**Kick-off: vision-guided glue dispensing robot**

We will build a floor-standing, three-axis Cartesian glue dispensing robot with cameras. The buyer is a dealer in assembly equipment. He installs it in small contract-assembly shops and services it himself. Their work changes daily, and they have no fixtures: an operator lays trays or loose parts on a table, and the machine finds them and lays the glue. The dealer wants 200 machines a year.

**The work**
- Two glues, each from a standard 300 ml barrel at 4 bar through a Luer needle. Valves, barrels and glue weigh 3 kg.
- Both needles reach 550 x 350 mm, on faces 10 to 50 mm above the table.
- The cameras see 850 x 350 mm of the table.
- 800 mm/s across the table, reached within 0.2 s, and 250 mm/s up and down.
- The needles repeat within 0.05 mm.
- The table bears 1,000 N. Its top lies 650 to 850 mm above the floor.
- One tray can be changed while another lies ready.

**The place**
- At most 1,500 mm wide, 1,650 mm deep and 2,100 mm high, everything included, and 550 kg.
- 220 V single phase, about 700 W, and shop air at 6 bar.
- Indoors, two shifts a day, with dripping glue and dust.

**Safety and service**
- IEC 60204-1 applies. Emergency stops are within reach on both sides, at least 600 mm above the floor. A stop cuts drive power and air, and only a deliberate reset restores them.
- The keyboard stows away.
- The dealer's technicians must reach the electrics, the lights and the grease points with hand tools, and buy wearing parts from stock.

**Cost**
The works cost should stay under 9,000 euros. Processes and suppliers are open.

---

**What the brief asks of the axes**

1. *Force.* Reaching 800 mm/s in 0.2 s means 4 m/s². I expect about 30 kg to move on the left-right axis, so it needs 30 x 4 = 120 N plus friction. The vertical axis lifts about 5 kg, or 49 N.

2. *Table load.* Granite, axes and work put about 2,500 N on the desk frame.

**Which axis carries which**

3. *A fixed X axis behind the work, with a ram reaching forward.* Two alternatives lose:
   - A table that moves front to back carries its own 111 kg and 100 kg of work. That takes 211 x 4 = 844 N, over twice the 355 N that a 400 W motor gives here continuously, so short strokes, which are all starting and braking, would overload it.
   - A travelling bridge needs a guided axis on each side of the table as well as one across: three long modules instead of two. The cost limit decides against it.

   The ram leaves the front open for loading. Its price is sag at full reach.

4. *A hood for the ram's tail.* Fully back, the Y motor ends 240 mm behind the desk's rear wall. A hood 280 mm deep and 128 mm high takes it, so the whole column need not grow deeper.

**A flat table without milling a frame**

5. *Granite, 1,000 x 630 x 60 mm.* It is bought flat, with threaded inserts. A welded steel table would need stress relief and a large mill. A slab twice as thick would add 111 kg and bring the machine to about 560 kg, over the limit.

6. *The frame* is S235 tube, 50 x 50 x 3 mm. The granite stands on four pads, each 50 mm from a bearer's end. The pads carry 620 N each on average; even all 2,500 N on one x 50 mm over the drilled section's 5,600 mm³ gives 22 MPa. Four pads must be shimmed into one plane.

**One linear module, used twice**

7. *X and Y share* carriage, end plate, bearing block, motor mount, guide blocks and motor. Only the profile, rails, screw and cover differ. This serves the cost limit and the dealer's stock of spares.

8. *Screw and motor.* At a lead of 20 mm, 800 mm/s is 2,400 rpm; a lead of 10 would need 4,800 from a 3,000 rpm motor. Thrust is 1.27 N m x 2π / 0.020 m x 0.9, about 359 N, of which I count on 355, against the 120 N above.

9. *Guides.* Each module has two 15 mm rails and four blocks. At full reach the head's 49 N, about 630 mm ahead of the Y carriage's middle, gives 31 N m, and I estimate 34 N m more for the ram. Over a block spacing of 76 mm that is 855 N, or about 430 N a block, a small load for this size.

10. *Profiles.* Both are 6063 extrusions, 134 mm wide. The ram's has two closed cells side by side on its back, which add 24 mm of height, because it overhangs. At 179 m and 133 m a year, both are worth a die. Rail seats, one shoulder and both ends are milled in one set-up, so the rails come out parallel.

11. *Squareness.* Four dowels hold the saddle to both carriages, so nobody squares X to Y at assembly.

**Keeping the head low and the needles level**

12. *Z drive.* A 12 x 5 ball screw at 3,000 rpm gives 250 mm/s and about 340 N, against 49 N of weight. A ball screw runs back under load, so the 100 W motor has a brake. The motor hangs behind the slide and drives through a belt. In line above the screw it would stand higher than the barrel caps.

13. *Valves.* Each valve plate slides along a central bar and rests on a locked jack screw. The needle returns to its height after cleaning. Each barrel unscrews from an outlet that stays on its bracket.

**Seeing the whole table**

14. *Two cameras, 410 mm apart, 851 mm above the table.* Each sees 550 x 750 mm. One camera with the same lens would hang 964 mm up to see 850 mm, and look at the edges 24° off vertical instead of 14°. A part 40 mm tall would then seem 18 mm out of place instead of 10.

15. *Light.* Six 10 W bars shine through an opal acrylic sheet that surrounds the lenses. The sheet comes off downward past them, which lays the bars open.

**Lines and stopping**

16. *Two drag chains.* One runs from a closed trough in the desk to a mast on the saddle, the other from the mast onto the ram. The trough keeps whatever falls through the desk's slot off the electrics.

17. *Stops.* A button on each side wall, 635 mm up, acts through a safety relay on two contactors in series, the Z brake and an air dump valve. The reset loop runs through both contactors, so a welded one bars the restart.

**Making 200 a year**

- Frame and column: tube sawn to length, drilled in jigs, welded, powder coated.
- Skins: DC01 sheet, 1.52 mm, cut by laser, bent and welded. Large curves are rolled. There are no press tools to pay for.
- Carriages, blocks and Z parts: 6061, milled from solid. Bearing seats and dowel holes that must agree are cut in one set-up.
- Module covers, chain mast, barrel and camera brackets: 5052 sheet, bent.
- Bought: granite, guides, screws, bearings, motors, drives, valves, barrels, cameras, computer, switchgear, chains, feet.

**Assembly and service**

1. Weld and coat the desk; fit feet, switches, air filter and regulators.
2. Lower the granite onto its pads and bolt it from below. Then fit the computer, the dump valve and the electrical plate.
3. Build the X module on the granite, then add saddle, ram, Z unit and head.
4. Lay the chains and their lines.
5. Lower the welded column on and drive its four M10 bolts. It comes after the axes because it would bar the way to them.
6. Fit light, cameras, monitor, covers, panels, drawer and doors; calibrate.

Two rear panels, with four screws each, open the electrics. Grease nipples sit in the sides of the carriages and in the left edge of the head plate.

**Check against the brief**

- Reach 550 x 350 mm: met; both needles share 609 x 423 mm on the table.
- Faces 10 to 50 mm up: met; the needles run from 6 to 70 mm.
- View 850 x 350 mm: met; the two fields together are 960 mm wide. With the head fully back, its foremost point is 31 mm behind the lenses' axes, and the table's front edge is 350 mm ahead of them.
- Speeds and 0.2 s: met by calculation for thrust and motor speed, but not yet shown for whirl of the X screw. With 945 mm between its bearings I estimate a critical speed of about 2,900 rpm; the 2,400 needed would be 83 % of that, just past the usual limit of 80 %. So the left buffer stands only 19 mm past the limit, which leaves 910 mm between the bearings: 2,900 x (945/910)² is about 3,130 rpm, and 2,400 are 77 % of that, too close for an estimate. The supplier's root diameter and the bearings' stiffness must go into the sum before release, and the screw is also to be tested.
- 3 kg on the head: met; the thrust is 340 N for 49 N of weight, which puts 0.04 N m on a brake of 0.32.
- 300 ml barrels at 4 bar: met; valves and barrels are rated for 6 bar. With its piston in, a barrel of this nominal size holds about 250 ml of glue.
- Repeat within 0.05 mm: to be tested. I estimate that the needle sags 0.06 to 0.11 mm at full reach, which calibration must take out.
- Table load 1,000 N: met; the bearers see at most 22 MPa of S235's 235, and 2,500 N at mid-span put 1.4 MPa on the granite, which bears about 10. Table height: met, 732 mm, within 650 to 850.
- Two trays: met; fences form two corners.
- Size: met without the screens; 1,362 of 1,500 wide over the switch handle and stop button, 1,475 of 1,650 deep over hood and drawer pull with the drawer shut, 1,822 of 2,100 high.
- Mass 550 kg: about 450 kg estimated, perhaps 490; to be weighed.
- 700 W, and two shifts a day in dust and dripping glue: to be tested.
- Stops: met, 635 mm up on both sides. Cutting power and air, the reset and the rest of IEC 60204-1: to be tested.
- Stowed keyboard: met; it comes fully clear of the desk front.
- Service with hand tools: met for the electrics, the lights and the guides of all three axes. Without channels of its own the head plate would have to come off whenever the Z guide is greased. Two 3 mm channels lead from nipples in its left edge to the blocks, the lower one between the upper screws of the barrel bracket and the valve plate, the other just above both. A grease nozzle up to 8 mm thick and at least 50 mm long reaches them behind the left barrel. The X and Y ball nuts take grease through the slots in their modules' sides; the Z nut has no grease port in the model and must get one within reach.
- Wearing parts from stock: met for bearings, guide blocks, belt and needles from the trade, and for the ball screws from us. Their ends are machined to order, so from the first delivery on we keep finished screws with their nuts on our own shelf for the dealer, which ties up money.
- Cost: not costed; parts and labour must be summed against the 9,000 euros before release. Shared modules, the fixed X axis and sheet work without dies serve it.

Weak spots that stay open:
- After a limit trips at full speed, X has 17 mm to its nearer buffer and needs about 13; Y has 15 mm and needs about 11. Both must be proved on the first machine.
- The recess under the desk is 495 mm high: room for feet, not for knees. The buyer must be asked whether anyone will sit there.
- The ram chain's clearance over its full travel is still to be tried; first its links must be drawn through that travel.

**Hands under the moving needles**

Guarding is missed: the open front has no guard, nor have the sides. Fixed side screens and a front screen that stays locked until the axes stand still, and lets none start while it is open, must close them; 175 mm of depth are left for this, and trays then go in from the front only. The risk assessment must settle how safe the lock has to be. Also to be worked out are the front screen's guides, the signal that proves the axes at rest, and how the screens meet the canopy's round corners.

The model below still lacks the screens, and they hold up its release.

design.py (build123d, millimetres) builds the pieces and their assembly, and ends with product, the parts list, where each made piece names the folder of its shop programs. Its other words: bodies: what moves as one, the first standing still; joins: how the copies of a body hold; joints: a tree, each at 0 in the pose drawn; after: joints that move first; holds_by: the pair that keeps a setting, or hand, or load; flexible: thin and springy; loops: pins that close a linkage; couples: gears, screws, belts and cables; cables: drawn only; order: each copy with the way it comes from, and how far; show: about six seconds of the product at work; limp: a chain's hinge; in_place: wound, tied or threaded where it sits; carries: the load of its use; yearly: how many are made in a year; spec: the ratings, loads, sizes and flows of such a product; drives: what moves each axis; tools: tool points with their payload; unit: two parts of one bought reducer or screw. Part 1 of 5:

FILE: design.py
"""Panoramic vision glue dispenser: a desk with a granite table, a fixed X module, a Y ram, a Z slide with two valves, and a lit camera canopy."""

import math
from itertools import accumulate

from build123d import *


# Stock
SKIN, BRACKET, STRAP, PLATE = 1.52, 2.28, 3.04, 4.76
BEND_R, PLATE_R = 2, 7.5
TUBE, TUBE_WALL, TUBE_R = 50, 3, 5  # frame tube
POST_W, POST_D = 40, 60  # column tube
VENT = 4.5
PITCH = {3: 0.5, 4: 0.7, 5: 0.8, 6: 1, 8: 1.25, 10: 1.5, 16: 2}
CLEAR = {3: 3.4, 4: 4.5, 5: 5.5, 6: 6.6}
WIDE = {4: 5.5, 10: 13}  # holes that meet a weldment or lie across bends
COUNTERBORE = {4: (8, 4.4), 5: (9.5, 5.5), 6: (11, 2.5)}
CLINCH = {4: (5.4, 7.9), 5: (6.4, 8.7)}
BUTTON_HEAD = {3: (5.7, 1.65), 4: (7.6, 2.2)}
CAP_HEAD = {3: 5.5, 4: 7, 5: 8.5, 6: 10, 10: 16}
KEY = {3: 2.5, 4: 3, 5: 4, 6: 5, 10: 8}
LEAD_IN, WASHER = 0.4, 0.8
RIVET_NUT_D, RIVET_NUT_L, RIVET_NUT_THREAD = 6, 9, 5
CLIP_PLAY, BARB = 0.6, 0.8  # of clip-in parts in a coated cut-out
STUD = 5  # earth studs

# Desk
WIDTH, DEPTH, FLOOR_GAP, DESK_Z = 1300, 1180, 90, 670
HALF, BACK_Y = WIDTH / 2, DEPTH - SKIN
BASE_Z, FRAME_Z = FLOOR_GAP + PLATE, DESK_Z - SKIN
RECESS_W, RECESS_D, RECESS_Z = 730, 245, 495
COLUMN_Y = 880
LEG_X, LEG_Y = 485, (SKIN + TUBE / 2, COLUMN_Y + TUBE / 2, BACK_Y - TUBE / 2)
LOW_Z, HIGH_Z = BASE_Z + TUBE / 2, FRAME_Z - TUBE / 2
CROSS_RAIL_L, TIE_L = WIDTH - 10, 2 * LEG_X - TUBE
OUTRIGGER_X = 615
FEET = [(x, y) for y in LEG_Y[::2] for x in (-LEG_X, LEG_X)]
FOOT_D, FOOT_PAD = 90, 9
BUSH_D, BUSH_L, BUSH_FLANGE_D, BUSH_FLANGE = 28, 18, 44, 4
PAD_D, PAD_H = 36, 3.42  # the shims that bring the four pads into one plane are left out
SLEEVE_D, SLEEVE_WALL, SLEEVE_HOLE = 17.2, 2.3, 17.5  # DN10 pipe where a bolt passes through a tube
COLUMN_BUSH_D, COLUMN_BUSH_THREAD = 20, 26
FLANGE_X = 510  # where the side panels' rear flanges end
SERVICE_W, SERVICE_H, SERVICE_X = 506, 570, 255
SERVICE_Z = (LOW_Z + HIGH_Z) / 2
SERVICE_HOLES = [(x, z - SERVICE_Z) for x in (-180, 180) for z in (LOW_Z, HIGH_Z)]
FAN_CUT, FAN_UP = 92, 150
GROMMET_D, GROMMET_WAYS = 40, [(x, y) for y in (-8, 0, 8) for x in (-8, 0, 8)]
GROMMETS = [(-535, 1095), (535, 1095), (580, 790)]
BUTTON_HOLE, NOTCH_W, NOTCH_TOP = 22.6, 3.4, 13  # IEC 60947-5-1 D22
CONTROLS_Z, BUTTON_STROKE = 635, 3  # IEC 60204-1 asks 600 above the floor
STOP_AT = (120, CONTROLS_Z)  # on both side walls, one beside each tray station
KEYS_AT = [(200 + 50 * k, CONTROLS_Z) for k in range(4)]  # on the right wall; the last one resets the stop
REGULATORS_AT, REGULATOR_HOLE, SPINDLE, SPINDLE_PITCH = [(520, 540), (620, 540)], 12.6, 6, 0.5
INLET_X, INLET_Z, GLAND_HOLE = 580, 250, 20.6
SWITCH_AT = (700, CONTROLS_Z)  # on the left wall
AIR_HOLES = [(INLET_X + x, INLET_Z + 32) for x in (-25, 25)]
PC_AT, PC_HOLES = (180, 570), [(x, y) for x in (-97, 97) for y in (-130, 130)]  # it passes the right door
PC_W, PC_D, PC_H, PC_PORTS = 173, 396, 254, [(18 * k - 63, 130) for k in range(8)]
FRAME_EARTH, SERVICE_EARTH, COLUMN_EARTH, DOOR_EARTH_X = (-400, 1000), (0, -100), (-540, 0), 295
DUMP_AT, DUMP_HOLES = (580, 1000), [(-22, 0), (22, 0)]

# Doors and drawer
DOOR_X, SILL_Z, DOOR_GAP, DOOR_D = 347, 148, 3, 24
DOOR_W, DOOR_H = DOOR_X - 1.5 * DOOR_GAP, RECESS_Z - SILL_Z - 2 * DOOR_GAP
DOOR_MID_X, DOOR_MID_Z = (DOOR_W + DOOR_GAP) / 2, (SILL_Z + RECESS_Z) / 2
HINGE_X, HINGE_Y, HINGE_HOLE = 333, RECESS_D + 12, 8.5
SILL_D, MULLION_W, MULLION_Y = 32, 64, RECESS_D + DOOR_D
DOOR_LIP, LIP_PLAY, FINGER_H, FINGER_D = 15, 0.5, 80, 14
LOCK_X, LOCK_Z, LOCK_W, LOCK_H, CAM_DROP = 47, 308, 31, 96, 20
CAM_Y, MAGNETS, MAGNET_D, MAGNET_L = DOOR_D + BRACKET + 0.8, [(-24, 420), (24, 420)], 13, 20
DRAWER_W, DRAWER_H, DRAWER_D, DRAWER_Z = 570, 66, 12, 553
PULL_W, PULL_H = 118, 54
TRAY_W, TRAY_L, TRAY_H, TRAY_Z = 510, 300, 44, 529
SLIDE_W, SLIDE_L, SLIDE_Y, DRAWER_TRAVEL = 12.7, 300, 6, 205
SLIDE_HOLES, RUNNER_HOLES = (35, SLIDE_L - 35), (60, 220)
BAR_X, BAR_T, BAR_H, BAR_Z, BAR_TAPS = TRAY_W / 2 + SLIDE_W, 7.94, 40, 528, (-70, 70)
BAR_SCREWS = [(s * (BAR_X + BAR_T / 2), SLIDE_Y + SLIDE_L / 2 + y) for s in (-1, 1) for y in BAR_TAPS]

# Table
TABLE_W, TABLE_D, TABLE_T, TABLE_Y = 1000, 630, 60, 60
TABLE_Z = FRAME_Z + PAD_H + TABLE_T
BEARER_Y = (200, 550)
PADS = [(x, y) for y in BEARER_Y for x in (-410, 410)]
FENCE_L, FENCE_W, FENCE_T, FENCE_PITCH = 185, 16, 5, 140
FENCES = [(-380, 250, 90), (-283, 362, 0), (-33, 265, 90), (93, 375, 0)]

# Side covers, column and canopy
COVER_W, COVER_H, COVER_Y, COVER_R, COVER_LIP = 135, 135, 265, 50, 24
COVER_L, COVER_X = COLUMN_Y - COVER_Y, HALF - COVER_W / 2
CHEEK_TOP_L, CHEEK_FOOT_L = 300, 322
ANGLE_L, ANGLE_LEG, ANGLE_HOLES = 480, 26, [(-220, 16), (220, 16)]
WINDOW_W, WINDOW_Z = 1100, 1080
SOFFIT_Z, HEIGHT, CANOPY_Y, CANOPY_R = 1610, 1820, 115, 240
ROOF_Z = HEIGHT - SKIN
POST_X, POST_Y = HALF - SKIN - POST_W / 2, (COLUMN_Y + SKIN + POST_D / 2, BACK_Y - POST_D / 2)
POST_Z, ARM_Z = DESK_Z + PLATE, ROOF_Z - POST_D / 2
POST_L = ROOF_Z - POST_D - POST_Z
ARM_Y, CANOPY_TIE_Y, CANOPY_TIE_L = 360, (740, BACK_Y - 25), 2 * POST_X - POST_W
ROOF_HOLES_Y = (390, 680, 1090)
COLUMN_BOLT_X, COLUMN_FOOT_W = 578, 86
COLUMN_FOOT_Y = (LEG_Y[1] + LEG_Y[2]) / 2
MONITOR_W, MONITOR_H, MONITOR_Z, MONITOR_PROUD = 510, 322, 1420, 2
MONITOR_BACK = POST_Y[0] + POST_D / 2
VESA = [(x, z) for x in (-50, 50) for z in (-50, 50)]  # VESA 100
DISPLAYS, DISPLAY_CUT = [(448, 1491), (448, 1362)], 36
SEAM_Z = 961
LOWER_BACK_Z, UPPER_BACK_Z = (710, 930), (1000, 1360, 1720)  # screws
HOOD_W, HOOD_H, HOOD_D, HOOD_Z = 1024, 128, 280, 800
HATCH_W, HATCH_H, HATCH_Z, HATCH_LAP = 732, 500, 1298, 30
HATCH_HOLES = [(x, z) for x in (-HATCH_W / 2, HATCH_W / 2) for z in (-HATCH_H / 2 - 18, HATCH_H / 2 + 18)]
HOOD_EARTH = (50, 14)
CHEEK_EARTH, BACK_EARTH, HATCH_EARTH, ROOF_EARTH = (570, 70), (520, 240), (330, -140), (-540, 900)
DUCT_Z, DUCT_L, DUCT_HOLES = 740, 800, (100, 700)
LIGHT_W, LIGHT_D, LIGHT_Y, LIGHT_H, DIFFUSER_T = 1104, 610, 506, 60, 5
OPENING_W, OPENING_D = LIGHT_W - 24, LIGHT_D - 50
LIGHT_HOLES = [(x, y) for y in (11 - LIGHT_D / 2, LIGHT_D / 2 - 11) for x in (-467, 0, 467)]
LIGHT_Z, DIFFUSER_Z = SOFFIT_Z + SKIN, SOFFIT_Z - DIFFUSER_T
LED_L, LED_Y = 1040, [100 * k - 250 for k in range(6)]
CAMERA_X, CAMERA_Y, LENS_D, LENS_L, LENS_Z = 205, 410, 40, 50, 1583
CAMERA, CAMERA_L, CAMERA_Z = 29, 42, LENS_Z + LENS_L
CAMERA_HOLES = [(-10, 8), (10, 8), (0, 30)]
# The sensors' long sides lie along Y: each camera sees 550 x 750 of the table, from 25 ahead of its front edge
CAMERA_STEP, CAMERA_SLOTS, CAMERA_BRACKET_W = 32, (-32, -8), 44

# Linear module, for X and Y: x runs toward the motor from the profile's drive end
MODULE_W, MODULE_H, MODULE_FLOOR, MODULE_WALL, MODULE_WALL_H, BEAD, LEDGE_H = 134, 70, 8, 5, 44, 12, 13
RAIL_U, RAIL, RAIL_PITCH, RAIL_GRIP, SEAT_H, SEAT_W, SHOULDER_H = 37, 15, 60, 9.7, 18, 20, 2
BLOCK_W, BLOCK_L, BLOCK_BODY, BLOCK_H, BLOCK_STEP, BLOCK_TAP = 34, 61.4, 40, 28, 76, 5
BLOCK_HOLES = [(x, y) for x in (-13, 13) for y in (-13, 13)]
BLOCKS = [(x, y) for y in (-RAIL_U, RAIL_U) for x in (-BLOCK_STEP / 2, BLOCK_STEP / 2)]
SCREW_H, SCREW_D, LEAD = 31, 16, 20
NUT_D, NUT_FLANGE, NUT_CIRCLE = 28, 10, 38
CARRIAGE_L, CARRIAGE_W, CARRIAGE_T, EAR_W, EAR_H = 140, 170, 8, 16, 74
CARRIAGE_Z, EAR_U = SEAT_H + BLOCK_H, (CARRIAGE_W - EAR_W) / 2
KEEL_L, KEEL_W, KEEL_Z = 50, 39, 13
HUMP_W, HUMP_Z, RIB_W, RIB_H = 112, 64, 6, 4
GREASE_PORT, GALLERY_D, GALLERY_Z = 25, 4.2, CARRIAGE_Z + CARRIAGE_T / 2
GALLERIES = [(s * (BLOCK_STEP / 2 + GREASE_PORT), GALLERY_Z) for s in (-1, 1)]
EAR_TAPS, EAR_HOLES, EAR_PINS = ([(x, y) for y in (-EAR_U, EAR_U) for x in xs] for xs in ((-55, 55), (-35, 35), (0,)))
DOWEL, DOWEL_PRESS, DOWEL_SLIP, DOWEL_L, DOWEL_HOLE = 5, 4.98, 5.03, 16, 10
END_T, BEARING_BLOCK_T, MOUNT_L, MOUNT_W = 12, 25, 60, 64
END_HOLES, END_PINS = [(-RAIL_U, 9), (RAIL_U, 9), (-60.5, 38), (60.5, 38)], [(-55, LEDGE_H / 2), (55, LEDGE_H / 2)]
Z_BASE_HOLES, Z_BASE_PINS = [(u, w) for u in (-57, 57) for w in (22, 56)], [(-42, 38), (42, 38)]
BUFFERS, BUFFER_D, BUFFER_L = [(u, (CARRIAGE_Z + HUMP_Z) / 2) for u in (-RAIL_U, RAIL_U)], 20, 25
PAIR_BORE, PAIR_D, PAIR_W = 12, 28, 16  # 7001 DF
IDLER_BORE, IDLER_D, IDLER_W, IDLER_END, IDLER_FLOAT, CLIP_GROOVE = 10, 26, 8, 10, 1, 9.6  # 6000, DIN 471
PILOT_D, PILOT_L, MOTOR_CIRCLE, MOTOR, MOTOR_L, MOTOR_FLANGE = 50, 3, 70, 60, 105, 7  # 60 mm servo flange
PROUD = 0.8  # a fixed bearing pair stands out of its seat, so that the retainer grips even one that is 0.5 narrow
PAIR_END, MOTOR_FACE = BEARING_BLOCK_T + PILOT_L + PROUD, BEARING_BLOCK_T + MOUNT_L
RETAINER_CIRCLE, COUPLING_X, COUPLING_L, DISC_BORE = 37, 41, 34, 15
COUPLING_SCREWS, MOTOR_PLUGS = [(11, 6), (11, COUPLING_L - 6)], (45, 90)
COVER_DROP, COVER_SCREW_U = 15, 24
SENSOR_Z, LIMIT_PAST, HOME_STEP = 38, 2, 36  # the limits trip 15 or more before the buffers; from 800 mm/s X stops in 13 and Y in 11
BEAM_L, BEAM_RAIL_L, BEAM_END_X, BEAM_Y = 895, 865, 437, TABLE_Y + TABLE_D - MODULE_W / 2
BEAM_BOLTS = [(-75 - 260 * k, y) for k in range(4) for y in (-20, 20)]
RAM_L, RAM_RAIL_L, RAM_FRONT_Y = 664, 640, 556
RAM_BOX, RAM_DECK, RAM_WEB = 24, 6, 4  # two closed cells on the ram's back carry its overhang
CLAMP_AT, CLAMP_HOLES, CLAMP_H, CLAMP_GAP = (-485, -34), [(0, -26), (0, 26)], 11, {4: 3.7, 6: 5.6}  # gaps by the line's diameter
BOX_AT, BOX_HOLES, BOX_PORTS = (-550, 20), (-43, 43), [(x, y) for x in (-27, -9, 9, 27) for y in (-7, 7)]
HEAD_X = -32
X_RANGE, Y_RANGE, Z_RANGE = (-310, 355), (-430, 10), (-52, 12)
SADDLE_Z, SADDLE_T, Y_CARRIAGE_Y = TABLE_Z + EAR_H, 12.7, 678
SADDLE_STEP, TAIL_W = Y_CARRIAGE_Y - BEAM_Y, 45
RAM_Z = SADDLE_Z + SADDLE_T + EAR_H
DECK_Z, RAM_END_Y = RAM_Z + RAM_BOX, RAM_FRONT_Y + RAM_L

# Z unit
Z_BASE_Z, Z_BASE_H, Z_BASE_T, TIP_HOLE = 822, 200, 12, 13
Z_BASE_Y, HOUSING_Z = RAM_FRONT_Y - END_T - Z_BASE_T, Z_BASE_Z + Z_BASE_H
Z_RAIL_X, Z_RAIL_L, Z_BLOCKS_Z = -20, 196, (912, 975)
Z_SCREW_X, Z_SCREW_Y, Z_SCREW_D, Z_LEAD = 26, -BLOCK_H / 2, 12, 5
Z_NUT_D, Z_NUT_FLANGE, Z_NUT_HOLES = 22, 8, [(-15.5, 0), (15.5, 0)]
NUT_BLOCK_Z, NUT_BLOCK_H, NUT_BLOCK_HOLES = 952, 30, [(55, 7), (55, 23), (9, 6)]
STOP_D, STOP_L, STOP_PAST = 16, 20, 2  # the needles pass 1 over the fences, and stand 4 over the table at the lower stop
Z_STOPS = [(55, NUT_BLOCK_Z + Z_RANGE[0] - STOP_PAST - STOP_D / 2), (55, NUT_BLOCK_Z + NUT_BLOCK_H + Z_RANGE[1] + STOP_PAST + STOP_D / 2)]
# The blocks' steel bodies trip the home sensor 4 under the top of the range, and the limit 0.5 past its bottom
Z_SENSORS = [(-45, Z_BLOCKS_Z[1] + BLOCK_BODY / 2 + Z_RANGE[1] - 4), (-45, Z_BLOCKS_Z[0] - BLOCK_BODY / 2 + Z_RANGE[0] - 0.5)]
HOUSING_FRONT, HOUSING_BACK, HOUSING_H, HOUSING_FLOOR, LID_H = -34, 78, 32, 16, 12
POCKET_W, POCKET_WALL, MOTOR_SINK = 110, 3, 10
HOUSING_SCREWS, HOUSING_PINS = ([(x, Z_BASE_T / 2) for x in xs] for xs in ((-36, -4, 45), (-47, 34)))
LID_SCREWS = [(x, y) for x in (-61, 61) for y in (-22, 66)]
Z_PAIR_BORE, Z_PAIR_D, Z_PAIR_W = 8, 22, 14  # 708 DF
Z_RETAINER_HOLES = [(x, y) for x in (-15, 15) for y in (-7, 7)]
BELT_SPAN, PULLEY_TEETH, BELT_PITCH, PULLEY_Z, SET_SCREW_Z, SHAFT_FLAT = 60, 20, 3, 21, 4, 0.5
PULLEY_D = PULLEY_TEETH * BELT_PITCH / math.pi - 0.76
Z_PILOT_D, Z_MOTOR_CIRCLE, Z_MOTOR, Z_MOTOR_L, Z_MOTOR_FLANGE = 30, 46, 40, 112, 5  # 40 mm servo flange

# Head
HEAD_W, HEAD_H, HEAD_T, HEAD_Z = 132, 185, 8, 820
HEAD_Y = Z_BASE_Y - BLOCK_H - HEAD_T
# Grease channels from the left edge to the blocks' inner ports: the lower one between the upper screws of the barrel bracket and the valve plate, the other just above both
HEAD_GALLERY_D, HEAD_GALLERIES = 3, [(HEAD_T / 2, z) for z in (Z_BLOCKS_Z[0] + GREASE_PORT, Z_BLOCKS_Z[1] - GREASE_PORT)]
GUIDE_W, GUIDE_D, GUIDE_H, GUIDE_HOLES = 20, 20, 146, [(0, 840), (0, 945)]
JACK_BAR, JACK_X, JACK_L = 10, 50, 20
JACKS, JACK_BAR_HOLES = [(s * JACK_X, -JACK_BAR / 2) for s in (-1, 1)], [(x, HEAD_Z + JACK_BAR / 2) for x in (-41, 41)]
VALVE_X, VALVE_Z, VALVE, VALVE_HOLES, NEEDLE_Z = 28, 900, 30, [(-8, 0), (8, 0)], 790
VALVE_PLATE_W, VALVE_PLATE_H, VALVE_SLOTS, VALVE_LIFT = 52, 130, [(26, -45), (26, 45)], 1.5
VALVE_Y, NOZZLE_Z = HEAD_Y - HEAD_T - VALVE / 2, 817
BARREL_X, BARREL_D, BARREL_Z, BARREL_L, BARREL_RING_Z, BARREL_STEP = 93, 49, 895, 188, 1052, 41
BARREL_Y = HEAD_Y + HEAD_T - BARREL_STEP
BARREL_WEB, BARREL_HOLES = 46, [(54, 912), (54, 930)]
CAP_H, OUTLET_DROP, ELBOW_Z, NECK_L = 42, 22, 35, 16
CAP_THREAD, CAP_THREAD_L, NECK_SOCKET, OUTLET_HOLES, OUTLET_GRIP = 52, 12, 10, [(0, -14.5), (0, 14.5)], 7.5
NECK_SEAL, CAP_SEAL, SEAL_CORD, GROOVE_W, GROOVE_H = 8, 46, 1.5, 2, 1.15  # ISO 3601 face seals
BARREL_LIFT = NECK_L - NECK_SOCKET - PLATE  # the neck seats on its seal while the shoulder is clear of the bracket
RISER_X, RISER_Y, P_CLIP_Z, P_CLIP_EYE = 42, Z_BASE_Y + HOUSING_BACK + 5, 8, 12
FEED_Z, FEED_D, FEED_BORE, FEED_SOCKET, STUB_D, INLET_STUB, OUTLET_STUB = BARREL_Z - PLATE - OUTLET_DROP, 6, 4, 5, 8, 19, 16
SOLENOID_X, SOLENOID_Z, SOLENOID_D, SOLENOID_H, SOLENOID_HOLES = 52, 984, 24, 56, (4, 15)

# X drag chain: the angle at each pin, from the fixed end up
LINK_PITCH, LINK_H, LINK_W, LINK_BEND, LINK_PLAY = 46, 38, 54, 36, 2
CHAIN_X, CHAIN_Y, CHAIN_Z = -94, 980, 600  # the fixed end
CHAIN_TURNS = [6, 6, 5, 4, 4, 3, 13, 26, 30, 21, 7, 7, 6, 5, 5, 4, 4, 0]
CHAIN_SLOPES = [180 - turned for turned in accumulate([0, *CHAIN_TURNS])]
CHAIN_PINS = list(accumulate((Vector(LINK_PITCH, 0, 0).rotate(Axis.Y, -a) for a in CHAIN_SLOPES[:-1]), initial=Vector(CHAIN_X + LINK_PITCH, CHAIN_Y, CHAIN_Z)))
LINK_HOLES = [(LINK_PITCH / 2, -10), (LINK_PITCH / 2, 10)]
TROUGH_X, TROUGH_L, TROUGH_W, TROUGH_Y = -555, 600, 110, COLUMN_Y + TUBE
TROUGH_SLOT, TROUGH_OUTLET_Z = 545, 610
TROUGH_Z = CHAIN_Z - LINK_H / 2

# Ram chain: from the shelf of the saddle's mast, round a half turn, onto the ram's deck
RAM_CHAIN_U, RAM_CHAIN_W, RAM_CHAIN_H, RAM_CHAIN_CHEEK, RAM_CHAIN_R = 33, 66, 23, 4.5, 63
RAM_CHAIN_Y, RAM_CHAIN_HOLES, COMB_END, LINE_PITCH = (877, 1087), [(-14, 22), (14, 22)], 48, 7
MAST_Y, MAST_W, MAST_HOLES, MAST_EARTH, SHELF_Z = 865, 145, (15, 60), (-105, 45), DECK_Z + 2 * RAM_CHAIN_R

# Electrical plate, seen from behind: place along the row, width, height and depth of each unit
PANEL_W, PANEL_H, PANEL_Z, PANEL_TIES = 900, 330, 360, (-145, 145)
PANEL_HOLES = [(s * (SERVICE_X + SERVICE_HOLES[-1][0]), z) for s in (-1, 1) for z in PANEL_TIES]
UNITS = {"Z drive": (-410, 45, 150, 140), "Y drive": (-355, 45, 150, 140), "X drive": (-300, 45, 150, 140), "motion": (-80, 100, 86, 48),
         "signals": (8, 62, 56, 47), "relay": (58, 23, 100, 112), "contactor 2": (98, 45, 78, 86), "contactor 1": (146, 45, 78, 86),
         "supply": (198, 40, 125, 113), "breaker": (245, 36, 86, 74), "terminals": (320, 104, 56, 47), "filter": (412, 52, 84, 40)}
DRIVE_HOLES, FILTER_HOLES = [(0, -81), (0, 81)], [(0, -49), (0, 49)]
DIN_X, DIN_L, DIN_H, DIN_HOLES = 120, 510, 7.5, (-240, 0, 240)  # EN 60715 TH35
BOARD_X, BOARD_W, BOARD_H, BOARD_T, STANDOFF, SOCKET_H = -205, 110, 80, 1.6, 10, 9
BOARD_HOLES = [(x, y) for x in (-50, 50) for y in (-35, 35)]
BOARD_PLUGS = {"supply": (-36, 32), "valves": (-9, 32), "brake": (16, 32), "light": (34, 32), "inputs": (8, -32)}
EARTH_AT = (390, -120)


def circle_of(diameter, start=45):
    return [(diameter / 2 * math.cos(math.radians(a)), diameter / 2 * math.sin(math.radians(a))) for a in range(start, start + 360, 90)]


def shifted(points, dx, dy):
    return [(x + dx, y + dy) for x, y in points]


def rail_holes(length):
    count = int((length - 16) // RAIL_PITCH) + 1
    return [RAIL_PITCH * (k - (count - 1) / 2) for k in range(count)]


def sensor_places(first, last):
    """Limit, home and limit for a carriage whose middle runs from first to last."""
    reach = CARRIAGE_L / 2 + LIMIT_PAST
    return first - reach, first - reach + HOME_STEP, last + reach


def level(z):
    return Plane.XY.offset(z)


def front(y):
    return Plane.XZ.offset(-y)


def side(x):
    return Plane.YZ.offset(x)


BEAM_SENSORS = sensor_places(*(HEAD_X - BEAM_END_X + x for x in X_RANGE))
RAM_SENSORS = sensor_places(*(Y_CARRIAGE_Y - RAM_END_Y - y for y in Y_RANGE[::-1]))
CARRIAGE_HOLES = [p for b in BLOCKS for p in shifted(BLOCK_HOLES, *b)]
HEAD_BLOCK_HOLES = [p for z in Z_BLOCKS_Z for p in shifted(BLOCK_HOLES, Z_RAIL_X, z)]
HEAD_VALVE_HOLES = [(s * (VALVE_X + x), VALVE_Z + z) for s in (-1, 1) for x, z in VALVE_SLOTS]
HEAD_BARREL_HOLES = [(s * x, z) for s in (-1, 1) for x, z in BARREL_HOLES]
HEAD_SOLENOID_HOLES = [(s * SOLENOID_X, SOLENOID_Z + z) for s in (-1, 1) for z in SOLENOID_HOLES]
FENCE_HOLES = [(x + d * (a == 0), y + d * (a == 90)) for x, y, a in FENCES for d in (-FENCE_PITCH / 2, FENCE_PITCH / 2)]
X_MODULE = Pos(BEAM_END_X, BEAM_Y, TABLE_Z)
Y_MODULE = Plane((HEAD_X, RAM_END_Y, RAM_Z), x_dir=(0, 1, 0), z_dir=(0, 0, -1)).location
X_CARRIAGE = X_MODULE * Pos(HEAD_X - BEAM_END_X, 0, 0)
Y_CARRIAGE = Y_MODULE * Pos(Y_CARRIAGE_Y - RAM_END_Y, 0, 0)
LINKS = [Pos(pin) * Rot(0, -slope, 0) for pin, slope in zip(CHAIN_PINS, CHAIN_SLOPES)]
MAST = Pos(HEAD_X + CARRIAGE_W / 2, MAST_Y, SADDLE_Z)
PANEL = Plane((0, COLUMN_Y + TUBE + BRACKET, PANEL_Z), x_dir=(-1, 0, 0), z_dir=(0, 1, 0)).location


# ---------------------------------------------------------------- Features; lengths run along the plane's normal


def block(x0, x1, y0, y1, z0, z1, mode=Mode.ADD):
    with Locations(((x0 + x1) / 2, (y0 + y1) / 2, (z0 + z1) / 2)):
        Box(abs(x1 - x0), abs(y1 - y0), abs(z1 - z0), mode=mode)


def pads(plane, points, width, height, length, radius=0, mode=Mode.ADD):
    with BuildSketch(plane) as sketch:
        with Locations(*points):
            if radius:
                RectangleRounded(width, height, radius)
            else:
                Rectangle(width, height)
    extrude(sketch.sketch, amount=length, dir=plane.z_dir, mode=mode)


def windows(plane, points, width, height, length, radius=2):
    pads(plane, points, width, height, length, radius, Mode.SUBTRACT)


def bosses(plane, points, diameter, length, mode=Mode.ADD):
    with BuildSketch(plane) as sketch:
        with Locations(*points):
            Circle(diameter / 2)
    extrude(sketch.sketch, amount=length, dir=plane.z_dir, mode=mode)


def holes(plane, points, diameter, length):
    bosses(plane, points, diameter, length, Mode.SUBTRACT)


def blind_holes(plane, points, diameter, length):
    """They end in the drill's point."""
    way, point = (1 if length > 0 else -1), 0.3 * diameter
    holes(plane, points, diameter, length)
    with Locations(*(plane.location * Pos(*p, length + way * point / 2) for p in points)):
        Cone(*(diameter / 2, 0)[::way], point, mode=Mode.SUBTRACT)


def blind_taps(plane, points, size, length):
    holes(plane, points, size, length)
    holes(plane, points, size - PITCH[size], length + math.copysign(3 * PITCH[size], length))


def counterbores(plane, points, size, length, sink=None):
    holes(plane, points, CLEAR[size], length)
    holes(plane, points, COUNTERBORE[size][0], math.copysign(sink or COUNTERBORE[size][1], length))


def lead_in(plane, point, diameter, way):
    with Locations(plane.location * Pos(*point, way * LEAD_IN / 2)):
        Cone(*(diameter / 2 + LEAD_IN, diameter / 2)[::way], LEAD_IN, mode=Mode.SUBTRACT)


def rivet_nut_holes(plane, points, face):
    """From a tube's middle out through the face, countersunk for the head."""
    holes(plane, points, RIVET_NUT_D, face)
    for point in points:
        lead_in(plane.offset(face), point, RIVET_NUT_D, -1 if face > 0 else 1)


def slots(plane, points, overall, width, length, angle=0):
    with BuildSketch(plane) as sketch:
        with Locations(*points):
            SlotOverall(overall, width, rotation=angle)
    extrude(sketch.sketch, amount=length, dir=plane.z_dir, mode=Mode.SUBTRACT)


def hexagon(plane, across, length, mode=Mode.ADD):
    with BuildSketch(plane) as sketch:
        RegularPolygon(across / 2, 6, major_radius=False)
    extrude(sketch.sketch, amount=length, dir=plane.z_dir, mode=mode)


def outline(plane, corners):
    """A sketch through corners (x, y) or (x, y, radius)."""
    with BuildSketch(plane) as sketch:
        Polygon(*[c[:2] for c in corners], align=None)
        for x, y, radius in sorted((c for c in corners if len(c) == 3), key=lambda c: c[2]):
            fillet(sketch.vertices().sort_by_distance((x, y, 0))[0], radius)
    return sketch.sketch


def prism(plane, corners, length, mode=Mode.ADD):
    extrude(outline(plane, corners), amount=length, dir=plane.z_dir, mode=mode)


def folded(plane, line, thickness, length, radius=BEND_R):
    """Bent sheet that lies left of the line; a third number at a corner is its own inside radius."""
    points = [Vector(*p[:2]) for p in line]
    lefts = [(b - a).normalized().rotate(Axis.Z, 90) for a, b in zip(points, points[1:])]
    near, far = [line[0]], [tuple(points[0] + lefts[0] * thickness)[:2]]
    for corner, point, a, b in zip(line[1:], points[1:], lefts, lefts[1:]):
        inside = corner[2] if len(corner) == 3 else radius
        other, turns_left = point + (a + b) * (thickness / (1 + a.dot(b))), a.cross(b).Z > 0
        near.append((point.X, point.Y, inside + thickness * turns_left))
        far.append((other.X, other.Y, inside + thickness * (not turns_left)))
    prism(plane, [*near, line[-1], tuple(points[-1] + lefts[-1] * thickness)[:2], *far[::-1]], length)


def pan(width, height, depth, lip=0):
    """A front on y = 0 with four flanges toward +y and open corners; the right flange may end in a lip that points outward."""
    x, z, corner = width / 2, height / 2, BEND_R + SKIN
    right = [(x, depth - SKIN), (x + lip, depth - SKIN)] if lip else [(x, depth)]
    folded(level(corner - z), [(-x, depth), (-x, 0), (x, 0), *right], SKIN, height - 2 * corner)
    folded(side(corner - x), [(depth, z), (0, z), (0, -z), (depth, -z)], SKIN, width - 2 * corner)


def turned(profile, mode=Mode.ADD):
    """A body about Z through (radius, z)."""
    revolve(outline(Plane.XZ, profile), Axis.Z, mode=mode)


def tube(plane, width, height, length):
    pads(plane, ORIGIN, width, height, length, TUBE_R)
    windows(plane, ORIGIN, width - 2 * TUBE_WALL, height - 2 * TUBE_WALL, length, TUBE_R - TUBE_WALL)


def barbs(plane, half_width, panel, length):
    """Two clip-in catches behind a panel that lies on y = 0."""
    for s in (-1, 1):
        prism(plane, [(s * (half_width - 1), panel), (s * (half_width + BARB), panel), (s * (half_width - 1), panel + 6)], length)


ORIGIN = [(0, 0)]


# ---------------------------------------------------------------- Frame


def make_leg():
    with BuildPart() as part:
        tube(Plane.XY, TUBE, TUBE, FRAME_Z - TUBE - BASE_Z)
        holes(front(0), [(0, 100)], VENT, -TUBE)
    return part.part


def make_side_rail(length=LEG_Y[1] - LEG_Y[0] - TUBE):
    with BuildPart() as part:
        tube(front(0), TUBE, TUBE, -length)
        holes(side(0), [(length / 2, 0)], VENT, TUBE)
    return part.part


def make_short_rail():
    return make_side_rail(LEG_Y[2] - LEG_Y[1] - TUBE)


def service_holes():
    rivet_nut_holes(front(0), [(s * SERVICE_X + x, 0) for s in (-1, 1) for x, _ in SERVICE_HOLES[::2]], -TUBE / 2)


def make_cross_rail(rear=False):
    with BuildPart() as part:
        tube(side(-CROSS_RAIL_L / 2), TUBE, TUBE, CROSS_RAIL_L)
        holes(level(-TUBE / 2), [(-COLUMN_BOLT_X, 0), (COLUMN_BOLT_X, 0)], COLUMN_BUSH_D, TUBE)
        if rear:
            service_holes()
    return part.part


def make_rear_rail():
    return make_cross_rail(rear=True)


def make_tie():
    with BuildPart() as part:
        tube(side(-TIE_L / 2), TUBE, TUBE, TIE_L)
        service_holes()
    return part.part


def make_table_bearer():
    with BuildPart() as part:
        tube(side(-TIE_L / 2), TUBE, TUBE, TIE_L)
        holes(level(-TUBE / 2), [(x, 0) for x, _ in PADS[:2]], SLEEVE_HOLE, TUBE)
    return part.part


def make_bolt_sleeve():
    with BuildPart() as part:
        bosses(Plane.XY, ORIGIN, SLEEVE_D, TUBE)
        holes(Plane.XY, ORIGIN, SLEEVE_D - 2 * SLEEVE_WALL, TUBE)
    return part.part


def make_column_bush():
    """Welded through a rail, it takes a column bolt from above."""
    with BuildPart() as part:
        bosses(Plane.XY, ORIGIN, COLUMN_BUSH_D, TUBE)
        blind_taps(level(TUBE), ORIGIN, 10, -COLUMN_BUSH_THREAD)
    return part.part


def make_table_pad():
    with BuildPart() as part:
        bosses(Plane.XY, ORIGIN, PAD_D, PAD_H)
        holes(Plane.XY, ORIGIN, WIDE[10], PAD_H)
    return part.part


def make_foot_bush():
    with BuildPart() as part:
        turned([(8, -BUSH_FLANGE), (BUSH_FLANGE_D / 2, -BUSH_FLANGE), (BUSH_FLANGE_D / 2, 0), (BUSH_D / 2, 0), (BUSH_D / 2, BUSH_L - 1), (BUSH_D / 2 - 1, BUSH_L), (8, BUSH_L)])
    return part.part


def make_base_plate():
    x, r = RECESS_W / 2, BEND_R + SKIN
    with BuildPart() as part:
        prism(Plane.XY, [(-HALF, 0, 1), (-x, 0, 1), (-x, RECESS_D), (x, RECESS_D), (x, 0, 1), (HALF, 0, 1), (HALF, DEPTH, r), (-HALF, DEPTH, r)], PLATE)
        holes(Plane.XY, FEET, BUSH_D + 1, PLATE)
        holes(Plane.XY, shifted(PC_HOLES, *PC_AT) + shifted(DUMP_HOLES, *DUMP_AT), 4, PLATE)
        holes(Plane.XY, [FRAME_EARTH], STUD, PLATE)
    return part.part


# ---------------------------------------------------------------- Desk skin, doors and drawer


def make_desk_top():
    """The top and the front with both pedestals, folded from one sheet."""
    with BuildPart() as part:
        folded(side(-HALF), [(DEPTH, 0), (0, 0), (0, BASE_Z - DESK_Z)], SKIN, WIDTH)
        block(-RECESS_W / 2, RECESS_W / 2, 0, SKIN, BASE_Z - DESK_Z, RECESS_Z - DESK_Z, Mode.SUBTRACT)
        windows(front(0), [(0, DRAWER_Z - DESK_Z)], DRAWER_W - 10, DRAWER_H - 10, -SKIN)
        windows(Plane.XY, [(TROUGH_X + TROUGH_SLOT / 2, CHAIN_Y)], TROUGH_SLOT, LINK_W + 16, -SKIN, 5)
        holes(Plane.XY, PADS, PAD_D + 12, -SKIN)
        holes(Plane.XY, GROMMETS, GROMMET_D, -SKIN)
        holes(Plane.XY, [(s * COLUMN_BOLT_X, y) for s in (-1, 1) for y in LEG_Y[1:]], WIDE[10] + 1, -SKIN)
    return part.part


def side_panel(hand):
    """The wall lies on x = 0; hand is 1 on the right and -1 on the left."""
    height = FRAME_Z - BASE_Z
    folded(Plane.XY, [(0, SKIN), (0, DEPTH), (hand * (FLANGE_X - HALF), DEPTH)][::hand], SKIN, height)
    prism(side(0), [(0, height + 1), (0, height - 10), (SKIN, height - 10), (SKIN, height, BEND_R), (10, height), (10, height + 1)], -hand * SKIN, Mode.SUBTRACT)


def make_left_side_panel():
    with BuildPart() as part:
        side_panel(-1)
        holes(side(0), shifted([STOP_AT, SWITCH_AT], 0, -BASE_Z), BUTTON_HOLE, SKIN)
        windows(side(0), shifted([SWITCH_AT], 0, NOTCH_TOP / 2 - BASE_Z), NOTCH_W, NOTCH_TOP, SKIN, 0)
        holes(front(DEPTH), [(HALF - INLET_X, INLET_Z - BASE_Z)], GLAND_HOLE, SKIN)
    return part.part


def make_right_side_panel():
    with BuildPart() as part:
        side_panel(1)
        holes(side(0), shifted([STOP_AT, *KEYS_AT], 0, -BASE_Z), BUTTON_HOLE, -SKIN)
        holes(side(0), shifted(REGULATORS_AT, 0, -BASE_Z), REGULATOR_HOLE, -SKIN)
        holes(front(DEPTH), [(INLET_X - HALF, INLET_Z - BASE_Z)], GLAND_HOLE, SKIN)
        holes(front(DEPTH), shifted(AIR_HOLES, -HALF, -BASE_Z), CLINCH[4][0], SKIN)
    return part.part


def make_recess_liner():
    x, height = RECESS_W / 2, RECESS_Z - BASE_Z
    with BuildPart() as part:
        folded(front(SKIN), [(-x, 0), (-x, height), (x, height), (x, 0)], SKIN, SKIN - RECESS_D - SILL_D)
        holes(level(height), [(-HINGE_X, HINGE_Y), (HINGE_X, HINGE_Y)], CLINCH[5][0], SKIN)
        holes(level(height), BAR_SCREWS, 10, SKIN)  # for the driver
    return part.part


def make_door_sill():
    height = SILL_Z - BASE_Z
    with BuildPart() as part:
        folded(side(-RECESS_W / 2), [(SILL_D, height), (0, height), (0, 0)], SKIN, RECESS_W)
        holes(level(height), [(s * HINGE_X, HINGE_Y - RECESS_D) for s in (-1, 1)], CLINCH[5][0], -SKIN)
    return part.part


def make_door_jamb():
    width, height = RECESS_W / 2 - DOOR_X, RECESS_Z - SILL_Z
    with BuildPart() as part:
        prism(front(-SKIN / 2), [(0, 0), (width, 0), (width, height, BEND_R), (0, height)], -SKIN)
    return part.part


def make_mullion():
    """The doors close on it, and the lock's cam turns behind it"""
    with BuildPart() as part:
        block(-MULLION_W / 2, MULLION_W / 2, 0, BRACKET, 0, RECESS_Z - SILL_Z)
        holes(front(0), shifted(MAGNETS, 0, -SILL_Z), CLINCH[4][0], -BRACKET)
    return part.part


def door(hand, lip=0):
    pan(DOOR_W, DOOR_H, DOOR_D, lip)
    holes(level(-DOOR_H / 2), [(hand * (HINGE_X - DOOR_MID_X), HINGE_Y - RECESS_D)], HINGE_HOLE, DOOR_H)
    holes(level(-DOOR_H / 2), [(hand * (DOOR_EARTH_X - DOOR_MID_X), HINGE_Y - RECESS_D)], STUD, SKIN)


def make_left_door():
    """Its lip is trapped behind the locked right door; above the lip, fingers hook behind the flange"""
    with BuildPart() as part:
        door(-1, DOOR_LIP)
        block(DOOR_W / 2 - SKIN, DOOR_W / 2 + DOOR_LIP, DOOR_D - FINGER_D, DOOR_D, DOOR_H / 2 - FINGER_H, DOOR_H / 2, Mode.SUBTRACT)
    return part.part


def make_right_door():
    with BuildPart() as part:
        door(1)
        block(-DOOR_W / 2, SKIN - DOOR_W / 2, DOOR_D - SKIN - LIP_PLAY, DOOR_D, -DOOR_H / 2, DOOR_H / 2, Mode.SUBTRACT)
        windows(front(0), [(LOCK_X - DOOR_MID_X, LOCK_Z - DOOR_MID_Z)], LOCK_W - 6, LOCK_H - 8, -SKIN, 1)
    return part.part


def make_slide_hanger():
    """A ledge on the recess liner: the drawer is pushed onto it with its slides and their bars, and is screwed from below"""
    foot, web = RECESS_Z + SKIN - BAR_Z, 20
    with BuildPart() as part:
        folded(front(-SLIDE_L / 2), [(-5, -BRACKET), (web, -BRACKET), (web, foot), (web + 22, foot)], BRACKET, -SLIDE_L, 3)
        holes(Plane.XY, [(BAR_T / 2, y) for y in BAR_TAPS], WIDE[4], -BRACKET)
    return part.part


def make_slide_bar():
    with BuildPart() as part:
        pads(side(0), [(0, BAR_H / 2)], SLIDE_L, BAR_H, BAR_T, 3)
        holes(side(0), [(y - SLIDE_L / 2, DRAWER_Z - BAR_Z) for y in SLIDE_HOLES], CLEAR[4], BAR_T)
        blind_taps(Plane.XY, [(BAR_T / 2, y) for y in BAR_TAPS], 4, 10)
    return part.part


def make_drawer_tray():
    x, corner = TRAY_W / 2, BEND_R + SKIN
    with BuildPart() as part:
        folded(front(0), [(-x, TRAY_H), (-x, 0), (x, 0), (x, TRAY_H)], SKIN, corner - TRAY_L)
        folded(side(corner - x), [(0, 0), (TRAY_L, 0), (TRAY_L, TRAY_H / 2)], SKIN, TRAY_W - 2 * corner)
        holes(side(-x), [(SLIDE_Y + y + DRAWER_D - SKIN, DRAWER_Z - TRAY_Z) for y in RUNNER_HOLES], CLEAR[4], TRAY_W)
    return part.part


def make_drawer_front():
    with BuildPart() as part:
        pan(DRAWER_W, DRAWER_H, DRAWER_D)
        windows(front(0), ORIGIN, PULL_W - 8, PULL_H - 10, -SKIN)
    return part.part


def make_chain_trough():
    height = FRAME_Z - TROUGH_Z
    with BuildPart() as part:
        folded(side(0), [(0, height), (0, -BRACKET), (TROUGH_W, -BRACKET), (TROUGH_W, height)], BRACKET, TROUGH_L, 3)
        holes(Plane.XY, shifted(LINK_HOLES, CHAIN_X - TROUGH_X, CHAIN_Y - TROUGH_Y), CLINCH[4][0], -BRACKET)
    return part.part


def make_trough_end(outlet=False):
    """With both ends welded in, the trough shuts the desk top's slot off from the electrics."""
    with BuildPart() as part:
        block(0, SKIN, 0, TROUGH_W, -BRACKET, FRAME_Z - TROUGH_Z)
        if outlet:
            holes(side(0), [(CHAIN_Y - TROUGH_Y, TROUGH_OUTLET_Z - TROUGH_Z)], GROMMET_D, SKIN)
    return part.part


def make_trough_outlet():
    return make_trough_end(outlet=True)


def make_service_panel():
    with BuildPart() as part:
        pads(front(0), ORIGIN, SERVICE_W, SERVICE_H, -SKIN, 3)
        holes(front(0), SERVICE_HOLES, WIDE[4], -SKIN)
        holes(front(0), [SERVICE_EARTH], STUD, -SKIN)
        windows(front(0), [(0, FAN_UP)], FAN_CUT, FAN_CUT, -SKIN, 1)
        slots(front(0), [(x, -200 + 12 * k) for x in (-120, 0, 120) for k in range(5)], 100, 5, -SKIN)
    return part.part


def make_side_cover():
    width = COVER_W - 2 * SKIN
    with BuildPart() as part:
        folded(side(-width / 2), [(COVER_L, COVER_H - COVER_LIP), (COVER_L, COVER_H), (0, COVER_H, COVER_R - SKIN), (0, 0), (COVER_LIP, 0)], SKIN, width)
    return part.part


def make_outer_cheek():
    with BuildPart() as part:
        prism(side(-SKIN / 2), [(0, 0), (COVER_L, 0), (COVER_L, COVER_H), (0, COVER_H, COVER_R)], SKIN)
        holes(side(-SKIN / 2), shifted(ANGLE_HOLES, COVER_L / 2, 0), WIDE[4], SKIN)
        holes(side(-SKIN / 2), [CHEEK_EARTH], STUD, SKIN)
    return part.part


def make_cover_angle():
    """Welded on the desk top; the side cover is screwed to it from outside"""
    with BuildPart() as part:
        folded(front(-ANGLE_L / 2), [(0, ANGLE_LEG), (0, 0), (ANGLE_LEG, 0)], BRACKET, -ANGLE_L, 3)
        holes(side(0), ANGLE_HOLES, CLINCH[4][0], BRACKET)
    return part.part


def make_inner_cheek():
    """It ends ahead of the X module, whose motor lies under the right cover."""
    with BuildPart() as part:
        prism(side(-SKIN / 2), [(0, 0), (CHEEK_FOOT_L, 0), (CHEEK_FOOT_L, TABLE_Z - DESK_Z), (CHEEK_TOP_L, COVER_H), (0, COVER_H, COVER_R)], SKIN)
    return part.part


# ---------------------------------------------------------------- Column and canopy


def make_column_foot():
    x0, x1, y = HALF - SKIN - COLUMN_FOOT_W - COLUMN_BOLT_X, HALF - SKIN - COLUMN_BOLT_X, COLUMN_FOOT_Y - COLUMN_Y - SKIN
    with BuildPart() as part:
        pads(Plane.XY, [((x0 + x1) / 2, 0)], COLUMN_FOOT_W, 2 * y, PLATE, TUBE_R)
        holes(Plane.XY, [(0, leg - COLUMN_FOOT_Y) for leg in LEG_Y[1:]], WIDE[10], PLATE)
    return part.part


def make_front_post():
    with BuildPart() as part:
        tube(Plane.XY, POST_W, POST_D, POST_L)
        holes(front(0), [(0, 100)], VENT, -POST_D)
    return part.part


def make_rear_post():
    with BuildPart() as part:
        tube(Plane.XY, POST_W, POST_D, POST_L)
        rivet_nut_holes(front(0), [(0, z - POST_Z) for z in LOWER_BACK_Z + UPPER_BACK_Z], -POST_D / 2)
        rivet_nut_holes(side(0), [(0, DUCT_Z + z - POST_Z) for z in DUCT_HOLES], POST_W / 2)
    return part.part


def make_canopy_arm():
    with BuildPart() as part:
        tube(front(0), POST_W, POST_D, ARM_Y - BACK_Y)
        rivet_nut_holes(Plane.XY, [(0, y - ARM_Y) for y in ROOF_HOLES_Y], POST_D / 2)
    return part.part


def make_canopy_tie():
    """The front one of the three carries the cameras"""
    with BuildPart() as part:
        tube(side(-CANOPY_TIE_L / 2), POST_W, POST_D, CANOPY_TIE_L)
        rivet_nut_holes(front(0), [(s * CAMERA_X + x, 0) for s in (-1, 1) for x in CAMERA_SLOTS], POST_W / 2)
    return part.part


def make_monitor_bracket():
    with BuildPart() as part:
        folded(side(-POST_X), [(22, 75), (0, 75), (0, -75), (22, -75)], BRACKET, 2 * POST_X, 3)
        holes(front(0), VESA, WIDE[4], -BRACKET)
        holes(front(0), [COLUMN_EARTH], STUD, -BRACKET)
    return part.part


def make_column_shell():
    depth, window = BACK_Y - COLUMN_Y, WINDOW_Z - DESK_Z
    with BuildPart() as part:
        folded(Plane.XY, [(-HALF, depth), (-HALF, 0), (HALF, 0), (HALF, depth)], SKIN, SOFFIT_Z - DESK_Z)
        windows(front(0), ORIGIN, WINDOW_W, 2 * window, -SKIN, 6)
        windows(front(0), [(0, MONITOR_Z - DESK_Z)], MONITOR_W + 3, MONITOR_H + 3, -SKIN)
        windows(front(0), shifted(DISPLAYS, 0, -DESK_Z), DISPLAY_CUT, DISPLAY_CUT, -SKIN, 1)
    return part.part


def make_fascia():
    depth, radius = COLUMN_Y - CANOPY_Y, CANOPY_R - SKIN
    with BuildPart() as part:
        folded(Plane.XY, [(-HALF, depth), (-HALF, 0, radius), (HALF, 0, radius), (HALF, depth)], SKIN, ROOF_Z - SOFFIT_Z)
    return part.part


def make_canopy_cheek():
    with BuildPart() as part:
        block(-SKIN / 2, SKIN / 2, 0, BACK_Y - COLUMN_Y, 0, ROOF_Z - SOFFIT_Z)
    return part.part


def make_soffit():
    x, depth, radius = HALF - SKIN, COLUMN_Y + SKIN - CANOPY_Y, CANOPY_R - SKIN
    with BuildPart() as part:
        prism(Plane.XY, [(-x, SKIN, radius), (x, SKIN, radius), (x, depth), (-x, depth)], SKIN)
        windows(Plane.XY, [(0, LIGHT_Y - CANOPY_Y)], OPENING_W, OPENING_D, SKIN, 30)
        holes(Plane.XY, shifted(LIGHT_HOLES, 0, LIGHT_Y - CANOPY_Y), WIDE[4], SKIN)
    return part.part


def make_roof():
    depth = DEPTH - CANOPY_Y
    with BuildPart() as part:
        prism(Plane.XY, [(-HALF, 0, CANOPY_R), (HALF, 0, CANOPY_R), (HALF, depth, 1), (-HALF, depth, 1)], SKIN)
        holes(Plane.XY, [(s * POST_X, y - CANOPY_Y) for s in (-1, 1) for y in ROOF_HOLES_Y], WIDE[4], SKIN)
        holes(Plane.XY, [ROOF_EARTH], STUD, SKIN)
        slots(Plane.XY, [(x, 900 + 14 * k) for x in (-300, 300) for k in range(5)], 160, 5, SKIN)  # vents
    return part.part


def make_lower_back_panel():
    with BuildPart() as part:
        block(-HALF, HALF, 0, SKIN, 0, SEAM_Z - 1 - DESK_Z)
        windows(front(0), [(0, HOOD_Z + HOOD_H / 2 - DESK_Z)], HOOD_W, HOOD_H, -SKIN, 1)
        holes(front(0), [(s * POST_X, z - DESK_Z) for s in (-1, 1) for z in LOWER_BACK_Z], WIDE[4], -SKIN)
    return part.part


def make_hood_wall():
    """The hood gives the Y motor room behind the column."""
    x = HOOD_W / 2
    with BuildPart() as part:
        folded(Plane.XY, [(-x, 0), (-x, HOOD_D - SKIN), (x, HOOD_D - SKIN), (x, 0)], SKIN, HOOD_H)
        holes(side(x), [HOOD_EARTH], STUD, SKIN)
    return part.part


def make_hood_plate():
    x, radius = HOOD_W / 2 + SKIN, BEND_R + SKIN
    with BuildPart() as part:
        prism(Plane.XY, [(-x, 0), (x, 0), (x, HOOD_D, radius), (-x, HOOD_D, radius)], SKIN)
    return part.part

def make_upper_back_panel():
    with BuildPart() as part:
        block(-HALF, HALF, 0, SKIN, 1, ROOF_Z - SEAM_Z)
        windows(front(0), [(0, HATCH_Z - SEAM_Z)], HATCH_W, HATCH_H, -SKIN, 4)
        holes(front(0), [(s * POST_X, z - SEAM_Z) for s in (-1, 1) for z in UPPER_BACK_Z], WIDE[4], -SKIN)
        holes(front(0), shifted(HATCH_HOLES, 0, HATCH_Z - SEAM_Z), CLINCH[4][0], -SKIN)
        holes(front(0), [BACK_EARTH], STUD, -SKIN)
    return part.part


def make_hatch():
    with BuildPart() as part:
        pads(front(0), ORIGIN, HATCH_W + 2 * HATCH_LAP, HATCH_H + 2 * HATCH_LAP, -SKIN, 6)
        holes(front(0), HATCH_HOLES, WIDE[4], -SKIN)
        holes(front(0), [HATCH_EARTH], STUD, -SKIN)
    return part.part


def make_diffuser():
    """It comes off downward, past the lenses, and lays the LED bars open."""
    with BuildPart() as part:
        pads(Plane.XY, ORIGIN, LIGHT_W, LIGHT_D, DIFFUSER_T, 5)
        holes(Plane.XY, LIGHT_HOLES, 6.5, DIFFUSER_T)  # room for the acrylic to grow
        holes(Plane.XY, [(s * CAMERA_X, CAMERA_Y - LIGHT_Y) for s in (-1, 1)], LENS_D + 4, DIFFUSER_T)
    return part.part


def make_led_tray():
    y, rim = OPENING_D / 2, LIGHT_D / 2
    with BuildPart() as part:
        folded(side(-LIGHT_W / 2), [(-rim, 0), (-y, 0), (-y, LIGHT_H), (y, LIGHT_H), (y, 0), (rim, 0)], SKIN, LIGHT_W)
        holes(Plane.XY, LIGHT_HOLES, CLINCH[4][0], SKIN)
        windows(level(LIGHT_H), [(s * CAMERA_X, CAMERA_Y - LIGHT_Y) for s in (-1, 1)], 56, 56, SKIN, 4)
    return part.part


def make_camera_bracket():
    """An angle: one leg is screwed to the canopy tie, and the other holds the camera from the side"""
    top, x, half = ARM_Z - CAMERA_Z, CAMERA / 2, CAMERA_BRACKET_W / 2
    with BuildPart() as part:
        folded(level(top - half), [(CAMERA_SLOTS[0] - 10, CAMERA_STEP), (x, CAMERA_STEP), (x, -half)], PLATE, CAMERA_BRACKET_W, PLATE_R)
        pads(side(x), [(0, top / 2)], CAMERA_BRACKET_W, top, PLATE, 3)
        holes(side(x), CAMERA_HOLES, CLEAR[3], PLATE)
        slots(front(CAMERA_STEP), [(u, top) for u in CAMERA_SLOTS], 20, 4.8, -PLATE, 90)
    return part.part


def make_table_fence():
    """Trays are pushed into the corner of two fences; the table has two such corners."""
    with BuildPart() as part:
        pads(Plane.XY, ORIGIN, FENCE_L, FENCE_W, FENCE_T, 2)
        holes(Plane.XY, [(-FENCE_PITCH / 2, 0), (FENCE_PITCH / 2, 0)], CLEAR[4], FENCE_T)
        holes(level(FENCE_T), [(-FENCE_PITCH / 2, 0), (FENCE_PITCH / 2, 0)], 8.5, -FENCE_T / 2)
    return part.part


# ---------------------------------------------------------------- X and Y modules


def module_section(back=0.0, stock=0.0):
    """The extrusion's corners; back is what it has behind its floor, and stock what the mill takes off the rail seats and their shoulders."""
    edge, inner, outer = MODULE_W / 2, RAIL_U - SEAT_W / 2, RAIL_U + SEAT_W / 2 + 1
    top, bead = MODULE_WALL_H, MODULE_WALL_H - BEAD

    def half(shoulder):
        seat = [(outer, SEAT_H + SHOULDER_H), (RAIL_U + RAIL / 2 - stock, SEAT_H + SHOULDER_H), (RAIL_U + RAIL / 2 - stock, SEAT_H + stock)] if shoulder else [(outer, SEAT_H + stock)]
        return [(edge, -back), (edge, 23), (edge - 1.2, 24), (edge - 1.2, 26), (edge, 27), (edge, top, 1), (edge - BEAD, top, 1), (edge - BEAD, bead, 2), (edge - MODULE_WALL, bead, 2),
                (edge - MODULE_WALL, LEDGE_H, 2), (outer, LEDGE_H, 2), *seat, (inner, SEAT_H + stock), (inner, MODULE_FLOOR, 1)]

    return half(False) + [(-c[0], *c[1:]) for c in half(True)[::-1]]


def module_profile(length, rail_length, sensors, back=0.0):
    prism(side(0), module_section(back), -length)
    blind_taps(level(SEAT_H), [(x - length / 2, y) for y in (-RAIL_U, RAIL_U) for x in rail_holes(rail_length)], 4, -9)
    for end, inward in ((side(0), -1), (side(-length), 1)):
        blind_taps(end, END_HOLES, 5, inward * 13)
        blind_holes(end, END_PINS, DOWEL_SLIP, inward * DOWEL_HOLE)
    blind_taps(front(MODULE_W / 2), [(x, SENSOR_Z) for x in sensors], 3, 7)


def make_x_beam():
    with BuildPart() as part:
        module_profile(BEAM_L, BEAM_RAIL_L, BEAM_SENSORS)
        counterbores(level(MODULE_FLOOR), BEAM_BOLTS, 6, -MODULE_FLOOR)
    return part.part


def make_y_ram():
    cell_w, cell_h = (MODULE_W - 3 * RAM_WEB) / 2, RAM_BOX - RAM_DECK
    chain_holes = [(RAM_CHAIN_Y[1] - RAM_END_Y + y, RAM_CHAIN_U + u) for u, y in RAM_CHAIN_HOLES]
    with BuildPart() as part:
        module_profile(RAM_L, RAM_RAIL_L, RAM_SENSORS, RAM_BOX)
        windows(side(0), [(s * (cell_w + RAM_WEB) / 2, -cell_h / 2) for s in (-1, 1)], cell_w, cell_h, -RAM_L, 1)
        holes(level(-RAM_BOX), chain_holes + shifted(CLAMP_HOLES, *CLAMP_AT) + [(BOX_AT[0] + d, BOX_AT[1]) for d in BOX_HOLES], 4, RAM_DECK)
    return part.part
